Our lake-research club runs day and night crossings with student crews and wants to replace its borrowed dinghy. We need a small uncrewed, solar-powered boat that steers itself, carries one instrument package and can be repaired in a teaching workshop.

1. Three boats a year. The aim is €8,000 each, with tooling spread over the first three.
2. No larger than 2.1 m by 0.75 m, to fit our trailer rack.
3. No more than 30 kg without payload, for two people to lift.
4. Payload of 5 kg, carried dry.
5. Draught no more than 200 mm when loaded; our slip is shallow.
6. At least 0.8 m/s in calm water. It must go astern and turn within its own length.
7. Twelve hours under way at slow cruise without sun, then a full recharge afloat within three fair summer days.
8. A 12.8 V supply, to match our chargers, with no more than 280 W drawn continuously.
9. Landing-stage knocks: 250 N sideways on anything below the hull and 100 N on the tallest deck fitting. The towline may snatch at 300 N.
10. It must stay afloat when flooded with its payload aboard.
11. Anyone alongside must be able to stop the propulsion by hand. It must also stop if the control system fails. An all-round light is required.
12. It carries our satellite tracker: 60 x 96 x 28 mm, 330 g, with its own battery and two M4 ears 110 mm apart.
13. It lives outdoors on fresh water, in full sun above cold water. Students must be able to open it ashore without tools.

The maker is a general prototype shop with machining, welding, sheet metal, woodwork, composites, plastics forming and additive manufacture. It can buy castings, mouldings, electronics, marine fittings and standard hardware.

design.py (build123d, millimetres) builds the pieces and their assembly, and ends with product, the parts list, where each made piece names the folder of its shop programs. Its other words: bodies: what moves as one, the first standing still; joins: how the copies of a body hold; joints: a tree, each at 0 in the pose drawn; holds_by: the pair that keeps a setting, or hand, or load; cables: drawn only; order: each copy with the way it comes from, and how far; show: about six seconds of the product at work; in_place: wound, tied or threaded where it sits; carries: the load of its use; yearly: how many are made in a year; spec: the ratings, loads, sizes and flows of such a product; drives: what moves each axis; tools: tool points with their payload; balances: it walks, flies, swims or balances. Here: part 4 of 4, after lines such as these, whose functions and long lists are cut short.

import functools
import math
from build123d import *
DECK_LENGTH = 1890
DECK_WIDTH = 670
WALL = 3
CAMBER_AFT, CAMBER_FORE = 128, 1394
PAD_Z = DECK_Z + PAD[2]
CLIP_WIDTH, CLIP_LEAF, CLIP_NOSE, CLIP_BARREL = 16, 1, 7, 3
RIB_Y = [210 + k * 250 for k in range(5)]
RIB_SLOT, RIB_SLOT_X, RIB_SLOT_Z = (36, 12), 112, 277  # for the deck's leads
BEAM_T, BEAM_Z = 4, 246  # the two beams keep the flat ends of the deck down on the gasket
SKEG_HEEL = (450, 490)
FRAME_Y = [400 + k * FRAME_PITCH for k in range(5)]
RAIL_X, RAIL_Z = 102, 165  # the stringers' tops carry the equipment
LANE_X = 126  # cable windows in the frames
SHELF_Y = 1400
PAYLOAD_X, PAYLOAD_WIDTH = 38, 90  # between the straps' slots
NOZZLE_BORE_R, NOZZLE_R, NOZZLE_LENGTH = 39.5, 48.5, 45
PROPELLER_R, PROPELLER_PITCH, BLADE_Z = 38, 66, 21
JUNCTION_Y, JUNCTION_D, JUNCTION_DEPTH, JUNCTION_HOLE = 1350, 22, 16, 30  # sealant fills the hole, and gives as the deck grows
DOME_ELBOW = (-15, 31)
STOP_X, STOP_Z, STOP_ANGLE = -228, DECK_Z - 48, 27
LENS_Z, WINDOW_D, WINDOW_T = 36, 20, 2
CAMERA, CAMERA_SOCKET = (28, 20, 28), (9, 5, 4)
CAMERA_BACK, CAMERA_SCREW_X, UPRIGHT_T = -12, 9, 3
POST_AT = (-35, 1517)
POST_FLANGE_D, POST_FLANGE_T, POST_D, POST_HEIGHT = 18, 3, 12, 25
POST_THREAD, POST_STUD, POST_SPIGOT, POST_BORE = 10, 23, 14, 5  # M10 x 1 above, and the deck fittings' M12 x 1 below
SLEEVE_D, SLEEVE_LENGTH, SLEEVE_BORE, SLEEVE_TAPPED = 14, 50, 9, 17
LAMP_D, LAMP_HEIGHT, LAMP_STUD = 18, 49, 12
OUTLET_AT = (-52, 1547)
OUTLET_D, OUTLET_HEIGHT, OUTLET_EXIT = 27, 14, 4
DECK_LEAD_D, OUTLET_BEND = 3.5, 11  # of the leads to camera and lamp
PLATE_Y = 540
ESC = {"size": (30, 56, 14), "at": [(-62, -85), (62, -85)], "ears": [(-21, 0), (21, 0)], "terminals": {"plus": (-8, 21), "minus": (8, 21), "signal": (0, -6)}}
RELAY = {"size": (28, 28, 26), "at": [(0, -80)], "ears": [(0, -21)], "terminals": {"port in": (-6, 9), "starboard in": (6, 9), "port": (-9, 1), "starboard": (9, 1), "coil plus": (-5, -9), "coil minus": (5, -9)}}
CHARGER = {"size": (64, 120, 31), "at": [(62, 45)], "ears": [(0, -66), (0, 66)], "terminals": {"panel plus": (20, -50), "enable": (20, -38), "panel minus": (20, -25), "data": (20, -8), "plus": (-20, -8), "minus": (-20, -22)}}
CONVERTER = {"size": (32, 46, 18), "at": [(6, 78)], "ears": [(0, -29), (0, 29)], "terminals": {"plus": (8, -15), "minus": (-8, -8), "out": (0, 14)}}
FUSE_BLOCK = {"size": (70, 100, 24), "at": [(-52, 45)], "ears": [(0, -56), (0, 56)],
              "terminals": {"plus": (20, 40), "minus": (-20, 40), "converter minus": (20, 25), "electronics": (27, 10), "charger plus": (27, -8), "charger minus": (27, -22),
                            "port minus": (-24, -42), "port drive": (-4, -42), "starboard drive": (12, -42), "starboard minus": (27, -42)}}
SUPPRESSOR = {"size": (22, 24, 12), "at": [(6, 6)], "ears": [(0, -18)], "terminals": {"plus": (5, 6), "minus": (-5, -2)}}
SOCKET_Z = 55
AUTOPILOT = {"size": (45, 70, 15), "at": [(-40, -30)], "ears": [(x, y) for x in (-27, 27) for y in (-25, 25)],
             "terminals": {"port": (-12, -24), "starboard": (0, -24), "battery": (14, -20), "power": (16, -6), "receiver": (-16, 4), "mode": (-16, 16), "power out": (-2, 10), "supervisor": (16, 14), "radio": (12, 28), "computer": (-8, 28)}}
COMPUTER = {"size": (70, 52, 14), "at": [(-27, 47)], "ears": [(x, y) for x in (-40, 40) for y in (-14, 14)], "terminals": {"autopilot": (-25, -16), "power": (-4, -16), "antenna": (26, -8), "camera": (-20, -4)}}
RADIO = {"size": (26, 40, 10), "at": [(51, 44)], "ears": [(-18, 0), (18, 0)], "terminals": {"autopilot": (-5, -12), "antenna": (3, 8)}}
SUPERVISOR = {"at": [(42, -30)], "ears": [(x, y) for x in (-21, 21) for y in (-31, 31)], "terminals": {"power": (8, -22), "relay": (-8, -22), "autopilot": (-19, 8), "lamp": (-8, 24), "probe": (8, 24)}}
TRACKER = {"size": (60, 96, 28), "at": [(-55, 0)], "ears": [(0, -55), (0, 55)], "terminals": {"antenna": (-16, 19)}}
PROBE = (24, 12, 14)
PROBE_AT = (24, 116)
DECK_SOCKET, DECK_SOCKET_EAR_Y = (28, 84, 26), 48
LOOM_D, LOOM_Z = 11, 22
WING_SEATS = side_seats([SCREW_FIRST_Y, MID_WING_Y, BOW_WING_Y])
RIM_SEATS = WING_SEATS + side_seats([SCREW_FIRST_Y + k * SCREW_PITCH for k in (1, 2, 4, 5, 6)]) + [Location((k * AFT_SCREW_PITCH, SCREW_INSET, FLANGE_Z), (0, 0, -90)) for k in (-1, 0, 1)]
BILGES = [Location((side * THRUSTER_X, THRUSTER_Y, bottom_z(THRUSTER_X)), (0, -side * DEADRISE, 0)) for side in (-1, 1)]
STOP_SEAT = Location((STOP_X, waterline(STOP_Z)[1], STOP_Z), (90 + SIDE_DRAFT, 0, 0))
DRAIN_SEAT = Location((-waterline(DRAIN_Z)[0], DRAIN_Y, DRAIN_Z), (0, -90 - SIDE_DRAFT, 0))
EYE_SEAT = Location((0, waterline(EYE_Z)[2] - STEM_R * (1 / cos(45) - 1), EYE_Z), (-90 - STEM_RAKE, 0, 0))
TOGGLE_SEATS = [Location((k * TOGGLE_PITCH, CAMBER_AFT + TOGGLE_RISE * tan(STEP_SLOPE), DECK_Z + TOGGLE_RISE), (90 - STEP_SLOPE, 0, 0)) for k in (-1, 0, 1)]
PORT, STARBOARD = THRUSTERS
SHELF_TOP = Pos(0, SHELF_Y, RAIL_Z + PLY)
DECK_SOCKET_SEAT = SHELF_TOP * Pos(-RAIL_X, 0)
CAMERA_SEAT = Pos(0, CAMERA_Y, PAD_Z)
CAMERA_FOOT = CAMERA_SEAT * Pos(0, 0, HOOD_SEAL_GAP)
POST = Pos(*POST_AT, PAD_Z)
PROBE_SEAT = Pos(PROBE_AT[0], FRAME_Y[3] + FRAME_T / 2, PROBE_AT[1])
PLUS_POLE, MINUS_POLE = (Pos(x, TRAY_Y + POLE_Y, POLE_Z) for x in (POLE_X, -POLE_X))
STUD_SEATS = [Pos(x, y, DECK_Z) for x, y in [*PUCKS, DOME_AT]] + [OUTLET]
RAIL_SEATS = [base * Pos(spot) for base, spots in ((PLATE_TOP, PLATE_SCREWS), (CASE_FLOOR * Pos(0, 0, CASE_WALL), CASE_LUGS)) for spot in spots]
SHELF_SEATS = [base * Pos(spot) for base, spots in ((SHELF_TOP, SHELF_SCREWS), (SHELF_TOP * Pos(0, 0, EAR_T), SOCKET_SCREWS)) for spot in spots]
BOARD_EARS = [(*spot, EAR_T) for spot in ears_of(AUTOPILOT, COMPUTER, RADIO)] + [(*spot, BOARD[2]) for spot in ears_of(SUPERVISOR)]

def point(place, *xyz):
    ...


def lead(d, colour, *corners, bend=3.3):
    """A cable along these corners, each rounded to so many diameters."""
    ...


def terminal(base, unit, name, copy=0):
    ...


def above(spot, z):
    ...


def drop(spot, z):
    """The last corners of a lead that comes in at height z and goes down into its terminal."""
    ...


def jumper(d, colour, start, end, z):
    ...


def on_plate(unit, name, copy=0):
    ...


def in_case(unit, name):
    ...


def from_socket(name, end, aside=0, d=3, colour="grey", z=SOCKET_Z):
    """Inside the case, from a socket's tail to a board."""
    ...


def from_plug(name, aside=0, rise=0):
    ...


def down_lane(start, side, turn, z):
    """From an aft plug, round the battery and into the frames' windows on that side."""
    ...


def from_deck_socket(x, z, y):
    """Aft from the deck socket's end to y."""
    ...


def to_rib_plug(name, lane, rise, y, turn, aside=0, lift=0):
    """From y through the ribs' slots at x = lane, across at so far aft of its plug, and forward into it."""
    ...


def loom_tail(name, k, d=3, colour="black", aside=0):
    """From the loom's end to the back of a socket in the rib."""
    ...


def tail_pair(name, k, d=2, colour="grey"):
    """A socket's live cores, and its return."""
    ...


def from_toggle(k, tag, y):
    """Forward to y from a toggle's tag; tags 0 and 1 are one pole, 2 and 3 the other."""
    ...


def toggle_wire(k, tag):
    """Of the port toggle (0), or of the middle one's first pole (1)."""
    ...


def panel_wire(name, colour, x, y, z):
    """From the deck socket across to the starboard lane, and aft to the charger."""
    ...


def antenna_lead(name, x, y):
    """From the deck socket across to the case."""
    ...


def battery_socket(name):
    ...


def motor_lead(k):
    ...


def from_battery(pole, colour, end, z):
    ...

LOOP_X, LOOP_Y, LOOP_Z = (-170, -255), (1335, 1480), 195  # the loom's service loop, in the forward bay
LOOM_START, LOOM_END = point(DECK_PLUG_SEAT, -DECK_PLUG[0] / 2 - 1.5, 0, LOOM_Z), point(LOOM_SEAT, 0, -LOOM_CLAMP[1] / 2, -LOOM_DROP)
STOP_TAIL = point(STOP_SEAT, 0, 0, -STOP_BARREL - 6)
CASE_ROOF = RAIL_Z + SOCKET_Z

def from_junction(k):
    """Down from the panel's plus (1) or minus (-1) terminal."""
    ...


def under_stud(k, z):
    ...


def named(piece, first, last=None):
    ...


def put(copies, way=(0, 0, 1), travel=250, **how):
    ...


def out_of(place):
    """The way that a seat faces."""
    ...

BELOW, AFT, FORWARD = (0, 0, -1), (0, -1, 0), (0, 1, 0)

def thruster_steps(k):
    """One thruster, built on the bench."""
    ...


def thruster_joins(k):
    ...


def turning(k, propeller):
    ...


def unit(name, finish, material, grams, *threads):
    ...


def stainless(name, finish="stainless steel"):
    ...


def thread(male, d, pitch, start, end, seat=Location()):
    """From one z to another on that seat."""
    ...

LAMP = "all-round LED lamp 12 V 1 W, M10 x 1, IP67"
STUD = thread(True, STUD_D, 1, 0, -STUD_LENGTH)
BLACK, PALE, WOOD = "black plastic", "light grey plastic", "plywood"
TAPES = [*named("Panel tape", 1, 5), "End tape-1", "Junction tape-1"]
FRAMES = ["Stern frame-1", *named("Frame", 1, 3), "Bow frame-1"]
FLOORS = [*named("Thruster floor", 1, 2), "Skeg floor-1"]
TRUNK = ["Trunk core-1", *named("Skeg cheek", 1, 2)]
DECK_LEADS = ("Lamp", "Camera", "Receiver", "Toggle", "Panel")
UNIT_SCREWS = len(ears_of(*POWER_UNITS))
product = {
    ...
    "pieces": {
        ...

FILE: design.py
        "Radio antenna": unit("puck antenna 433 MHz, M12 stud with seal, IP67", BLACK, "ASA", 55, STUD),
        "Tracker antenna": unit("puck antenna for satellite tracker, M12 stud with seal, IP67", BLACK, "ASA", 55, STUD),
        "Satellite receiver": unit("GNSS receiver with compass, 5 V 0.3 W, M12 stud with seal, IP67", BLACK, "ASA", 50, STUD),
        "Cable outlet": unit("side-entry deck cable gland, M12 stud with seal, IP67", BLACK, "PA6", 10, STUD),
        "Vent patch": unit("self-adhesive membrane vent on polyester, 30 x 44", "#9aa0a0 plastic", "PET", 1),
        "Camera": unit("USB camera 5 V 1 W, 28 x 28, with a socket for its lead", BLACK, "aluminium", 28, *[thread(False, 3, 0.5, 0, 7, Location((x, 0, 0), (-90, 0, 0))) for x in (-CAMERA_SCREW_X, CAMERA_SCREW_X)]),
        "Camera window": unit("glass window 20 x 2", "clear", "glass", 1.6),
        "Lamp": unit(LAMP, "#eee8d8 plastic", "PC", 18, thread(True, POST_THREAD, 1, 0, -LAMP_STUD)),
        "Lamp cap": unit(LAMP, BLACK, "PC", 1),
        "Lead liner": unit("silicone tube 5 x 8, 24 long", "white rubber", "silicone", 0.9),
        "Leg seal": unit("flat sealing washer 4 x 11 x 1", "black rubber", "rubber EPDM", 0.1),
        "Potting": unit("potting resin", BLACK, "epoxy resin", 0.2),
        "Deck gasket": unit("self-adhesive hollow D profile 9 x 10, EPDM sponge", "black rubber", "foam", 65),
        "Drain seal": unit("flat sealing washer 6 x 10.5 x 1", "black rubber", "rubber EPDM", 0.1),

        "Wing screw": unit("wing screw M5 x 20, DIN 316, stainless A4", "stainless steel", "stainless steel 316", 8.8, thread(True, 5, 0.8, 0, -20)),
        "Wing washer": unit("large washer ISO7093 M5, 15 x 1.2, stainless A4", "stainless steel", "stainless steel 316", 1.5),
        "Clip nut": unit("clip-on barrel nut M5 for sheet of 3, stainless", "stainless steel", "stainless spring steel 301", 5.6, thread(False, 5, 0.8, -WALL, -WALL - CLIP_LEAF - CLIP_BARREL)),
        "Bracket bolt": unit("hex flange bolt M6 x 25, DIN 6921, smooth face, stainless A4", "stainless steel", "stainless steel 316", 9.8, thread(True, 6, 1, -2, -25)),
        "Towing eye": unit("eye bolt with collar M6 x 30, stainless A4", "stainless steel", "stainless steel 316", 28, thread(True, 6, 1, 0, -30)),
        "Eye washer": unit("large washer ISO7093 M6, 18 x 1.6, stainless A4", "stainless steel", "stainless steel 316", 2.8),
        "Drain nut": unit("bonding nut M6 on a round base of 20, stainless A4", "stainless steel", "stainless steel 316", 5, thread(False, 6, 1, 0, 6)),
        "Pole washer": unit("spring lock washer M6, DIN 7980, 6.1 x 9.9 x 1.6, stainless", "stainless steel", "stainless spring steel 301", 0.5),
        "Tube screw": stainless("ISO4762 M3x8"),
        "Drain screw": stainless("ISO7380 M6x10", "blackened steel"),
        "Bracket nut": stainless("ISO7040 M6"),
        "Eye nut": stainless("ISO7040 M6"),
        "Lever screw": stainless("ISO7045 M3x8"),
        "Set screw": stainless("ISO4026 M3x3"),
        "Hub screw": stainless("ISO4762 M3x8"),
        "Nose screw": stainless("ISO4762 M3x16"),
        "Mount screw": stainless("ISO4762 M3x12"),
        "Foot screw": stainless("TAPPING 2.9x9.5"),
        "Lead clamp screw": stainless("TAPPING 2.9x9.5"),
        "Pole screw": stainless("ISO7045 M6x12"),
        "Unit screw": stainless("ISO7045 M4x8"),
        "Carrier screw": stainless("ISO7045 M3x8"),
        "Board screw": stainless("ISO7045 M3x8"),
        "Camera screw": stainless("ISO7045 M3x8"),
        "Lid screw": stainless("ISO7045 M4x25"),
        "Hood screw": stainless("ISO7045 M4x35"),
        "Hood washer": stainless("ISO7089 M4"),
        "Tracker screw": stainless("ISO7045 M4x20"),
        "Tracker washer": stainless("ISO7089 M4"),
        "Tracker nut": stainless("ISO10511 M4"),
        "Rail screw": stainless("TAPPING 3.5x13"),
        "Shelf screw": stainless("TAPPING 3.5x19"),
        "Stud nut": stainless("ISO4035 M12x1"),
        "Post washer": stainless("ISO7089 M12"),
        "Post nut": stainless("ISO4035 M12x1"),
        "Base insert": {"bought": "INSERT M3x4"},
        "Nozzle insert": {"bought": "INSERT M3x6"},
        "Hood insert": {"bought": "INSERT M4x8"},
        "Clinch nut": {"bought": "CLINCH M4"},
        "Standoff": {"bought": "STANDOFF M3x8"},
        "Bolt O-ring": {"bought": "ORING 6.5x1.5", "material": "rubber EPDM"},
        "Penetrator O-ring": {"bought": "ORING 18x1.5", "material": "rubber EPDM"},
        "Post O-ring": {"bought": "ORING 10x1.2", "material": "rubber EPDM"},
    },
    "bodies": {"boat": ["Hull shell-1"], "port propeller": turning(0, "Left propeller-1"), "starboard propeller": turning(1, "Right propeller-1"), "stop lever": ["Stop lever-1", "Lever screw-1"]},
    "joins": [
        *[[copy, "Hull shell-1", "glue"] for copy in ["Trunk bond-1", "Framing bond-1", "Skeg bedding-1", *named("Backing pad", 1, 2), "Eye bedding-1", "Eye block-1", "Drain nut-1", "Deck gasket-1"]],
        *[[cheek, copy, "glue"] for cheek in named("Skeg cheek", 1, 2) for copy in ("Trunk core-1", "Framing bond-1")],
        *[[copy, bed, "glue"] for copy in TRUNK for bed in ("Trunk bond-1", "Skeg bedding-1")],
        ["Skeg-1", "Skeg bedding-1", "glue"],
        *[[copy, "Framing bond-1", "glue"] for copy in [*FRAMES, *FLOORS, *named("Stringer", 1, 2), *named("Backing pad", 1, 2)]],
        *[[stringer, member, "glue"] for stringer in named("Stringer", 1, 2) for member in FRAMES + FLOORS],
        ["Battery tray-1", "Frame-1", "glue"],
        *[[f"Side foam-{k + 1}", frame, "glue"] for k in range(6) for frame in FRAMES[k // 2:k // 2 + 2]],
        ["Bow foam-1", "Bow frame-1", "glue"],
        ["Eye saddle-1", "Eye bedding-1", "glue"], ["Towing eye-1", "Eye saddle-1", "glue"],  # the eye too is bedded in sealant
        ["Bilge probe-1", "Frame-3", "glue"],
        *[[clip, "Hull shell-1", "clamp"] for clip in named("Clip nut", 1, len(RIM_SEATS))],
        *[[f"Shoulder spacer-{k + 1}", f"Clip nut-{k + 1}", "glue"] for k in range(len(WING_SEATS))],
        *[[cleat, "Payload shelf-1", "glue"] for cleat in named("Payload cleat", 1, 2)],
        *[[strap, "Payload shelf-1", "tie"] for strap in named("Payload strap", 1, 2)],
        *[[cover, "Battery-1", "press"] for cover in named("Pole cover", 1, 2)],
        *[[strap, held, "tie"] for strap in named("Battery strap", 1, 2) for held in ("Battery-1", "Battery tray-1")],  # buckled
        *thruster_joins(0), *thruster_joins(1),
        *[[nut, "Power plate-1", "press"] for nut in named("Clinch nut", 1, UNIT_SCREWS)],
        *[[standoff, "Board carrier-1", "press"] for standoff in named("Standoff", 1, len(BOARD_EARS))],
        *[[copy, "Deck-1", "glue"] for copy in [*named("Camber rib", 1, 4), "Socket rib-1", "Loom clamp-1", "Stern beam-1", "Bow beam-1", "Deck doubler-1", "Vent patch-1", "Junction seal-1"]],
        ["Bow beam-1", "Deck doubler-1", "glue"], ["Junction seal-1", "Solar panel-1", "glue"],
        ["Satellite receiver-1", "Deck-1", "glue"],  # bedded in sealant, since no nut holds its elbow down
        *[[tape, face, "glue"] for tape in TAPES for face in ("Deck-1", "Solar panel-1")],
        *[[cell, "Solar panel-1", "glue"] for cell in [*named("Solar cell", 1, 36), *named("Bus ribbon", 1, 4)]],  # laminated in by the panel's maker, and drawn on top
        *[[insert, "Camera hood-1", "press"] for insert in named("Hood insert", 1, 4)],
        ["Camera window-1", "Camera hood-1", "glue"], ["Potting-1", "Camera foot-1", "glue"],
    ],
    "joints": [  # a positive turn of either propeller drives the boat ahead
        {"name": "port propeller", "type": "hinge", "on": "boat", "moves": "port propeller", "at": list(point(PORT, 0, 0, BLADE_Z)), "axis": AFT},
        {"name": "starboard propeller", "type": "hinge", "on": "boat", "moves": "starboard propeller", "at": list(point(STARBOARD, 0, 0, BLADE_Z)), "axis": FORWARD},
        {"name": "stop lever", "type": "hinge", "on": "boat", "moves": "stop lever", "at": list(STOP_SEAT.position), "axis": list(out_of(STOP_SEAT)), "range": [-90, 0], "holds_by": ["Stop switch-1", "Stop lever-1"]},  # 0 runs, -90 stops
    ],
    "drives": [  # direct drive at 3000 rpm, 25 N of thrust each; the water that floods the motors cools them
        {"joint": f"{side} propeller", "by": [f"Stator-{n}", f"Magnet ring-{n}"], "rated": 0.3, "peak": 0.4, "speed": 18000, "brake": False} for n, side in ((1, "port"), (2, "starboard"))
    ],
    "tools": [{"on": "Payload shelf-1", "at": list(point(SHELF_TOP, PAYLOAD_X, 0, 0)), "payload_kg": 5}],
    "carries": [{"on": ["Payload shelf-1"], "newtons": 50}],
    # Panel rail: 20.7 V, 5.7 A, through the starboard toggle, the middle toggle's second pole, the rib's socket and the deck plug to the charger; 2.5 mm2.
    # Battery rail: 12.8 V, 30 A by the terminal fuse, to the fuse block; 4 mm2. The charger feeds it 9 A through a fuse of 15 A.
    # The middle toggle is the main switch: one pole works the battery's own isolating switch, the other breaks the panel rail. With it off, or with the deck plug out, neither source reaches the bus.
    # The charger runs only while the battery's allow-to-charge contact closes its enable input, so a trip of the protection stops it; the suppressor across its output takes the surge until then.
    # Drive rails, one a side: 12.8 V, 15 A fuse, one pole of the relay, a speed controller of 30 A, and a motor (9.4 A, 12.6 A at its peak) on a 3 x 1.5 mm2 lead. The pulses come from the autopilot.
    # Electronics rail: 12.8 V, 3 A fuse, converter; its lead takes 5 V (1.5 A) to autopilot and computer, and 12.8 V to the supervisor board, which fuses lamp and relay coil each by itself.
    # Stop circuit: supervisor board, relay coil and transom switch in series. The switch or a lost heartbeat drops the relay.
    # Bilge water and a low battery leave the drives on: the supervisor reports them to the autopilot, which warns the shore, throttles back and turns home.
    # Autopilot inputs: receiver with compass, port toggle (mode), radio, supervisor, the battery's volts, amperes and charge, and the charger's yield. Computer inputs: camera, mobile antenna.
    # Signal leads have two to twelve cores and are drawn as one; the return cores of the two yellow ones are spliced at the relay
    # Each deck fitting's lead ends in its own plug at the fifth rib. The antennas' plugs pass their holes and nuts; the others have screw terminals and come off, so that their leads can be drawn out, or turn with the lamp.
    # From the rib's sockets one loom runs to the hull; its loop of 580 lets the deck be laid across the hull before its one plug is pulled.
    # The tracker runs on its own 9.6 V battery. The motors have no brakes or encoders.
    "cables": [
        motor_lead(0), motor_lead(1),
        # Under the deck: the panel's plus runs through the starboard toggle and then through the middle one's second pole
        lead(3.5, "red", *from_junction(1), (RIB_SLOT_X + 4, JUNCTION_Y - 60, RIB_SLOT_Z), (RIB_SLOT_X + 4, RIB_Y[0] - 26, RIB_SLOT_Z), *reversed(from_toggle(2, 1, RIB_Y[0] - 26))),
        lead(3.5, "red", *from_toggle(2, 0, RIB_Y[0] - 35), *reversed(from_toggle(1, 3, RIB_Y[0] - 35))),
        lead(3.5, "red", *from_toggle(1, 2, RIB_Y[0] - 17), *to_rib_plug("panel", RIB_SLOT_X - 8, 0, RIB_Y[0] - 17, 32, -2)),
        lead(3.5, "black", *from_junction(-1), *to_rib_plug("panel", RIB_SLOT_X - 2, 0, JUNCTION_Y - 70, 20, 2)),
        *[toggle_wire(k, tag) for k in (0, 1) for tag in (0, 1)],
        lead(4, "grey", point(STUD_SEATS[3], *DOME_ELBOW, -6), above(point(STUD_SEATS[3], *DOME_ELBOW, 0), BEAM_Z), *to_rib_plug("receiver", -RIB_SLOT_X - 12, 0, RIB_Y[0] - 35, 42)),
        lead(3, "black", *under_stud(0, BEAM_Z), (RIB_SLOT_X + 12, CAMBER_AFT - 10, BEAM_Z), *to_rib_plug("mobile antenna", RIB_SLOT_X + 12, 3.5, RIB_Y[0] - 30, 30)),
        lead(3, "black", *under_stud(1, BEAM_Z), *to_rib_plug("radio antenna", RIB_SLOT_X - 8, 0, JUNCTION_Y - 90, 16)),
        lead(3, "black", *under_stud(2, BEAM_Z), *to_rib_plug("tracker antenna", 10 - RIB_SLOT_X, 0, JUNCTION_Y - 70, 16)),
        lead(DECK_LEAD_D, "red", point(CAMERA_FOOT, 0, 0, LENS_Z - CAMERA[2] / 2 - CAMERA_SOCKET[2]), point(CAMERA_SEAT, 0, 0, OUTLET_EXIT), (*OUTLET_AT, PAD_Z + OUTLET_EXIT), (*OUTLET_AT, 250), (-RAIL_X, SHELF_Y + 40, 256),
             *to_rib_plug("camera", -RIB_SLOT_X - 4, 0, JUNCTION_Y - 20, 28), bend=OUTLET_BEND / DECK_LEAD_D),
        lead(DECK_LEAD_D, "grey", point(POST, 0, 0, POST_HEIGHT + SLEEVE_LENGTH - LAMP_STUD), (*POST_AT, BEAM_Z), (-RAIL_X + 20, SHELF_Y + 20, 256), *to_rib_plug("lamp", 3 - RIB_SLOT_X, 0, JUNCTION_Y - 20, 18)),
        # The loom and its tails
        *tail_pair("lamp", 5), *tail_pair("camera", 6), *tail_pair("receiver", 7), *tail_pair("switches", 3), *tail_pair("panel", 0, 3.5, "red"),
        loom_tail("tracker antenna", 4), loom_tail("mobile antenna", 1), loom_tail("radio antenna", 2),
        lead(LOOM_D, "black", LOOM_START, (LOOP_X[0], SHELF_Y, LOOM_START.Z), (LOOP_X[0], LOOP_Y[1], LOOP_Z), (LOOP_X[1], LOOP_Y[1], LOOP_Z), (LOOP_X[1], LOOP_Y[0], LOOP_Z),
             (LOOM_END.X, LOOP_Y[0], LOOM_END.Z), LOOM_END),
        # From the deck socket
        panel_wire("panel plus", "red", -1, 1284, 187), panel_wire("panel minus", "black", -6, 1278, 192),
        lead(3, "grey", *from_deck_socket(-11, 11, 1310), (-LANE_X, FRAME_Y[3] + 20, 190), (-LANE_X, FRAME_Y[2] - 32, 190), battery_socket("switch") + (0, 16, 0), battery_socket("switch")),
        lead(7, "grey", *from_deck_socket(-5, 20, 1340), from_plug("deck") + (0, 16, 0), from_plug("deck")),
        antenna_lead("mobile", 4, 1292), antenna_lead("radio", 9, 1298),
        lead(3, "black", point(DECK_SOCKET_SEAT, 8, DECK_SOCKET[1] / 2, 20), point(DECK_SOCKET_SEAT, 8, 58, 20), point(DECK_SOCKET_SEAT, 31, 62, 50), *drop(terminal(SHELF_TOP, TRACKER, "antenna"), 224)),
        # On the power plate
        jumper(3.5, "red", on_plate(CHARGER, "plus"), on_plate(FUSE_BLOCK, "charger plus"), 215),
        jumper(3.5, "black", on_plate(CHARGER, "minus"), on_plate(FUSE_BLOCK, "charger minus"), 215),
        jumper(2.5, "red", on_plate(SUPPRESSOR, "plus"), on_plate(FUSE_BLOCK, "charger plus"), 207),
        jumper(2.5, "black", on_plate(SUPPRESSOR, "minus"), on_plate(FUSE_BLOCK, "charger minus"), 207),
        lead(3, "grey", battery_socket("charge"), battery_socket("charge") + (0, 16, 0), (LANE_X, battery_socket("charge").Y + 16, 204), (LANE_X, FRAME_Y[1] - 20, 204),
             (LANE_X, on_plate(CHARGER, "enable").Y, 214), *drop(on_plate(CHARGER, "enable"), 214)),
        from_battery(PLUS_POLE, "red", on_plate(FUSE_BLOCK, "plus"), 238),
        from_battery(MINUS_POLE, "black", on_plate(FUSE_BLOCK, "minus"), 232),
        *[jumper(3.5, "red", on_plate(FUSE_BLOCK, f"{side} drive"), on_plate(RELAY, f"{side} in"), 220) for side in ("port", "starboard")],
        jumper(3.5, "red", on_plate(RELAY, "port"), on_plate(ESC, "plus", 0), 213),
        jumper(3.5, "red", on_plate(RELAY, "starboard"), on_plate(ESC, "plus", 1), 210),
        jumper(3.5, "black", on_plate(FUSE_BLOCK, "port minus"), on_plate(ESC, "minus", 0), 208),
        jumper(3.5, "black", on_plate(FUSE_BLOCK, "starboard minus"), on_plate(ESC, "minus", 1), 210),
        jumper(2.5, "red", on_plate(FUSE_BLOCK, "electronics"), on_plate(CONVERTER, "plus"), 210),
        jumper(2.5, "black", on_plate(FUSE_BLOCK, "converter minus"), on_plate(CONVERTER, "minus"), 206),
        lead(4, "yellow", on_plate(RELAY, "coil minus"), above(on_plate(RELAY, "coil minus"), 216), (-40, FRAME_Y[0] - 40, 204), (STOP_X, 190, STOP_TAIL.Z + 8), STOP_TAIL),
        # From the case
        lead(5, "red", *down_lane(from_plug("power"), 1, 1, 216), (LANE_X, on_plate(CONVERTER, "out").Y, 216), *drop(on_plate(CONVERTER, "out"), 216)),
        lead(3, "grey", from_plug("data", -2), battery_socket("data")),
        lead(3, "grey", *down_lane(from_plug("data", 2), 1, 3, 226), (LANE_X, on_plate(CHARGER, "data").Y, 226), *drop(on_plate(CHARGER, "data"), 226)),
        lead(4, "grey", *down_lane(from_plug("drives", -4, -2), -1, 2, 198), (-LANE_X, on_plate(ESC, "signal", 0).Y, 198), *drop(on_plate(ESC, "signal", 0), 202)),
        lead(4, "grey", *down_lane(from_plug("drives", 0, 3), -1, 3, 206), (-LANE_X, PLATE_Y - 105, 206), (-ESC["at"][1][0], PLATE_Y - 105, 226), *drop(on_plate(ESC, "signal", 1), 226)),
        lead(4, "yellow", *down_lane(from_plug("drives", 4, -2), -1, 4, 214), (-LANE_X, PLATE_Y - 75, 214), *drop(on_plate(RELAY, "coil plus"), 220)),
        lead(3.5, "grey", from_plug("probe"), from_plug("probe") + (0, 14, 0), (PROBE_AT[0], FRAME_Y[3] + 32, 170), *drop(point(PROBE_SEAT, 0, PROBE[1] / 2, PROBE[2] + 4), 170)),
        # In the case
        from_socket("drives", in_case(AUTOPILOT, "port"), -3), from_socket("drives", in_case(AUTOPILOT, "starboard"), d=2), from_socket("drives", in_case(SUPERVISOR, "relay"), 3, colour="yellow", z=SOCKET_Z + 8),
        from_socket("data", in_case(AUTOPILOT, "battery")),
        from_socket("power", in_case(SUPERVISOR, "power"), 2, colour="red", d=2), from_socket("power", in_case(AUTOPILOT, "power"), -2, colour="red", z=SOCKET_Z + 14),
        from_socket("deck", in_case(AUTOPILOT, "receiver"), -3, d=2, z=SOCKET_Z + 4), from_socket("deck", in_case(AUTOPILOT, "mode"), -1, d=2),
        from_socket("deck", in_case(COMPUTER, "camera"), 1, d=2), from_socket("deck", in_case(SUPERVISOR, "lamp"), 3, d=2, z=SOCKET_Z + 8),
        from_socket("probe", in_case(SUPERVISOR, "probe")),
        from_socket("mobile", in_case(COMPUTER, "antenna"), d=2, colour="black", z=SOCKET_Z + 6), from_socket("radio", in_case(RADIO, "antenna"), d=2, colour="black"),

        jumper(2.5, "grey", in_case(AUTOPILOT, "supervisor"), in_case(SUPERVISOR, "autopilot"), CASE_ROOF - 8),
        jumper(2.5, "grey", in_case(AUTOPILOT, "computer"), in_case(COMPUTER, "autopilot"), CASE_ROOF - 8),
        jumper(2.5, "grey", in_case(AUTOPILOT, "radio"), in_case(RADIO, "autopilot"), CASE_ROOF - 8),
        jumper(2.5, "red", in_case(AUTOPILOT, "power out"), in_case(COMPUTER, "power"), CASE_ROOF - 2),
    ],
    "order": [
        {"put": ["Hull shell-1"]},
        {"group": "trunk", "steps": [{"put": ["Trunk core-1"]}, put(["Skeg cheek-1"], (-1, 0, 0), 20), put(["Skeg cheek-2"], (1, 0, 0), 20)]},
        {"put": ["Trunk bond-1"], "in_place": "poured"}, put(["@trunk"]),
        {"put": ["Skeg bedding-1"], "in_place": "poured"}, put(["Skeg-1"], BELOW, 70),
        *[put(named("Backing pad", k + 1), out_of(BILGES[k]), 60) for k in (0, 1)],
        {"put": ["Eye bedding-1"], "in_place": "poured"}, put(["Eye saddle-1"], out_of(EYE_SEAT), 20), put(["Eye block-1"], -out_of(EYE_SEAT), 30), put(["Towing eye-1"], out_of(EYE_SEAT), 40),
        put(["Eye washer-1"], -out_of(EYE_SEAT), 30), put(["Eye nut-1"], -out_of(EYE_SEAT), 30),
        put(["Drain nut-1"], -out_of(DRAIN_SEAT), 20), put(["Drain seal-1"], out_of(DRAIN_SEAT), 20), put(["Drain screw-1"], out_of(DRAIN_SEAT), 20),
        {"group": "battery bay", "steps": [{"put": ["Battery tray-1"]}, put(["Frame-1"], AFT, 30), put(["Frame-2"], FORWARD, 30)]},
        {"put": ["Framing bond-1"], "in_place": "poured"},
        put(["@battery bay"]), put([*FLOORS, "Stern frame-1", "Frame-3", "Bow frame-1"]),
        put(named("Stringer", 1, 2)),
        put(["Bilge probe-1"]),
        *thruster_steps(0), *thruster_steps(1),
        put(["Stop switch-1", "Stop lever-1"], out_of(STOP_SEAT), 60), put(["Lever screw-1"], out_of(STOP_SEAT), 20), put(["Stop switch nut-1"], -out_of(STOP_SEAT), 50),
        put(["Battery-1"]),
        {"put": named("Battery strap", 1, 2), "in_place": "threaded"},
        put([*named("Side foam", 1, 6), "Bow foam-1"]),
        {"group": "power plate", "steps": [
            {"put": ["Power plate-1"]}, put(named("Clinch nut", 1, UNIT_SCREWS), BELOW, 20),
            put([*named("Speed controller", 1, 2), "Relay-1", "Charger-1", "Converter-1", "Fuse block-1", "Surge suppressor-1"], travel=40), put(named("Unit screw", 1, UNIT_SCREWS), travel=50)]},
        put(["@power plate"]),
        {"group": "carrier", "steps": [
            {"put": ["Board carrier-1"]}, put(named("Standoff", 1, len(BOARD_EARS)), BELOW, 20),
            put(["Autopilot-1", "Computer-1", "Radio-1", "Supervisor board-1"], travel=30), put(named("Board screw", 1, len(BOARD_EARS)), travel=40)]},
        {"group": "case", "steps": [
            {"put": ["Case-1"]}, put(["@carrier"], travel=90), put(named("Carrier screw", 1, 4), travel=90),
            put(["Drive socket-1", "Data socket-1", "Power socket-1"], AFT, 25), put(["Signal socket-1", "Probe socket-1", *named("Antenna socket", 1, 2)], FORWARD, 25),
            put([*named("Large socket nut", 1, 2), "Socket nut-1"], FORWARD, 20), put(["Large socket nut-3", "Socket nut-2", *named("Antenna socket nut", 1, 2)], AFT, 20),
            put(["Case lid-1", "Lid seal-1"], travel=30), put(named("Lid screw", 1, 4), travel=40)]},
        put(["@case"]),
        {"group": "shelf", "steps": [
            {"put": ["Payload shelf-1"]}, put([*named("Payload cleat", 1, 2), "Tracker-1"], travel=20), put(named("Tracker screw", 1, 2), travel=50),
            put(named("Tracker washer", 1, 2), BELOW, 20), put(named("Tracker nut", 1, 2), BELOW, 20), {"put": named("Payload strap", 1, 2), "in_place": "threaded"}]},
        put(["@shelf"]), put(["Deck socket-1"]),
        put([*named("Rail screw", 1, len(RAIL_SEATS)), *named("Shelf screw", 1, len(SHELF_SEATS))]),
        put(["Drive plug-1", "Data plug-1", "Power plug-1"], AFT, 20), put(["Signal plug-1", "Probe plug-1", *named("Antenna plug", 1, 2)], FORWARD, 20),
        put(["Terminal fuse-1", "Battery lug-1"], travel=30), put(named("Pole washer", 1, 2), travel=20), put(named("Pole screw", 1, 2), travel=40), put(named("Pole cover", 1, 2), travel=30),
        *[put(named("Clip nut", k + 1), Plane(seat).x_dir, 30) for k, seat in enumerate(RIM_SEATS)],
        put([*named("Shoulder spacer", 1, len(WING_SEATS)), "Deck gasket-1"], travel=40),
        {"group": "post", "steps": [{"put": ["Post foot-1"]}, {"put": ["Post O-ring-1"], "in_place": "opened"}]},  # the ring is stretched over the thread
        {"group": "hood", "steps": [{"put": ["Camera hood-1"]}, put(named("Hood insert", 1, 4), BELOW, 20), put(["Camera window-1"], FORWARD, 20)]},
        {"group": "camera", "steps": [{"put": ["Camera foot-1"]}, put(["Camera-1"], FORWARD, 50), put(named("Camera screw", 1, 2), AFT, 30),
                                      {"put": ["Potting-1"], "in_place": "poured"}, put(["Camera gasket-1"], travel=50)]},
        {"group": "socket rib", "steps": [  # the loom's tails are then soldered to the sockets
            {"put": ["Socket rib-1"]}, put([*(f"{name} socket-1" for name in DECK_LEADS), *named("Antenna socket", 3, 5)], AFT, 25),
            put(["Large socket nut-4", *named("Socket nut", 3, 6), *named("Antenna socket nut", 3, 5)], FORWARD, 20)]},
        {"group": "deck", "steps": [
            {"put": ["Deck-1"]},
            put(named("Toggle switch", 1, 3), -out_of(TOGGLE_SEATS[0]), 45), put(named("Toggle boot", 1, 3), out_of(TOGGLE_SEATS[0]), 30),
            put([*named("Camber rib", 1, 4), "Stern beam-1", "Deck doubler-1"], BELOW, 60), put(["@socket rib"], BELOW, 60), put(["Bow beam-1", "Loom clamp-1"], BELOW, 60),
            *[put([tape], travel=20) for tape in TAPES], put(["Solar panel-1", *named("Solar cell", 1, 36), *named("Bus ribbon", 1, 4)], travel=60), {"put": ["Junction seal-1"], "in_place": "poured"},
            put(["Mobile antenna-1", "Radio antenna-1", "Tracker antenna-1", "Satellite receiver-1", "Cable outlet-1", "Vent patch-1", *named("Leg seal", 1, 4)], travel=50),
            put(named("Stud nut", 1, len(STUD_SEATS)), BELOW, 30),
            put(["@post"], travel=100), put(["Post washer-1"], BELOW, 30), put(["Post nut-1"], BELOW, 30),
            put(["@camera"], travel=60), put(["@hood"], travel=60), put(named("Hood washer", 1, 4), BELOW, 30), put(named("Hood screw", 1, 4), BELOW, 50),
            put(["Post sleeve-1"], travel=50), put(["Lead liner-1"], travel=50), put(["Lamp-1", "Lamp cap-1"], travel=30),
            put([*(f"{name} plug-1" for name in DECK_LEADS), *named("Antenna plug", 3, 5)], AFT, 20)]},  # the leads are laid and plugged in last
        put(["Deck plug-1"], travel=30), put(named("Deck plug screw", 1, 2), travel=50),
        put(["@deck"], travel=80),
        put(named("Wing washer", 1, len(WING_SEATS)), travel=20), put(named("Wing screw", 1, len(WING_SEATS)), travel=40),
    ],
    "show": [
        {"light": True, "seconds": 0.5},
        {"move": {"port propeller": 1440, "starboard propeller": 1440}, "seconds": 2, "steady": True},
        {"move": {"port propeller": 2520, "starboard propeller": 360}, "seconds": 1.5, "steady": True},
        {"move": {"port propeller": 1800, "starboard propeller": -360}, "seconds": 1},
        {"move": {"stop lever": -90}, "seconds": 0.7},
        {"move": {"stop lever": 0}, "seconds": 0.7},
    ],
    "spec": {
        "size": [DECK_LENGTH, DECK_WIDTH, None], "volts": 12.8, "watts": 280,
        "grams": 23000,
        "loads": [  # knocks at the landing stage, and a snatch of the towline
            {"on": "Skeg-1", "newtons": 250, "way": [1, 0, 0], "at": [0, SKEG_HEEL[0], 5]},
            {"on": "Nozzle-2", "newtons": 250, "way": [-1, 0, 0], "at": list(point(STARBOARD, NOZZLE_R, 0, BLADE_Z))},
            {"on": "Lamp-1", "newtons": 100, "way": [0, 1, 0], "at": list(point(POST, 0, 0, POST_HEIGHT + SLEEVE_LENGTH + LAMP_HEIGHT / 2))},
            {"on": "Towing eye-1", "newtons": 300, "way": [0, 1, 0], "at": list(point(EYE_SEAT, 0, 0, 18))},
        ],
    },
}
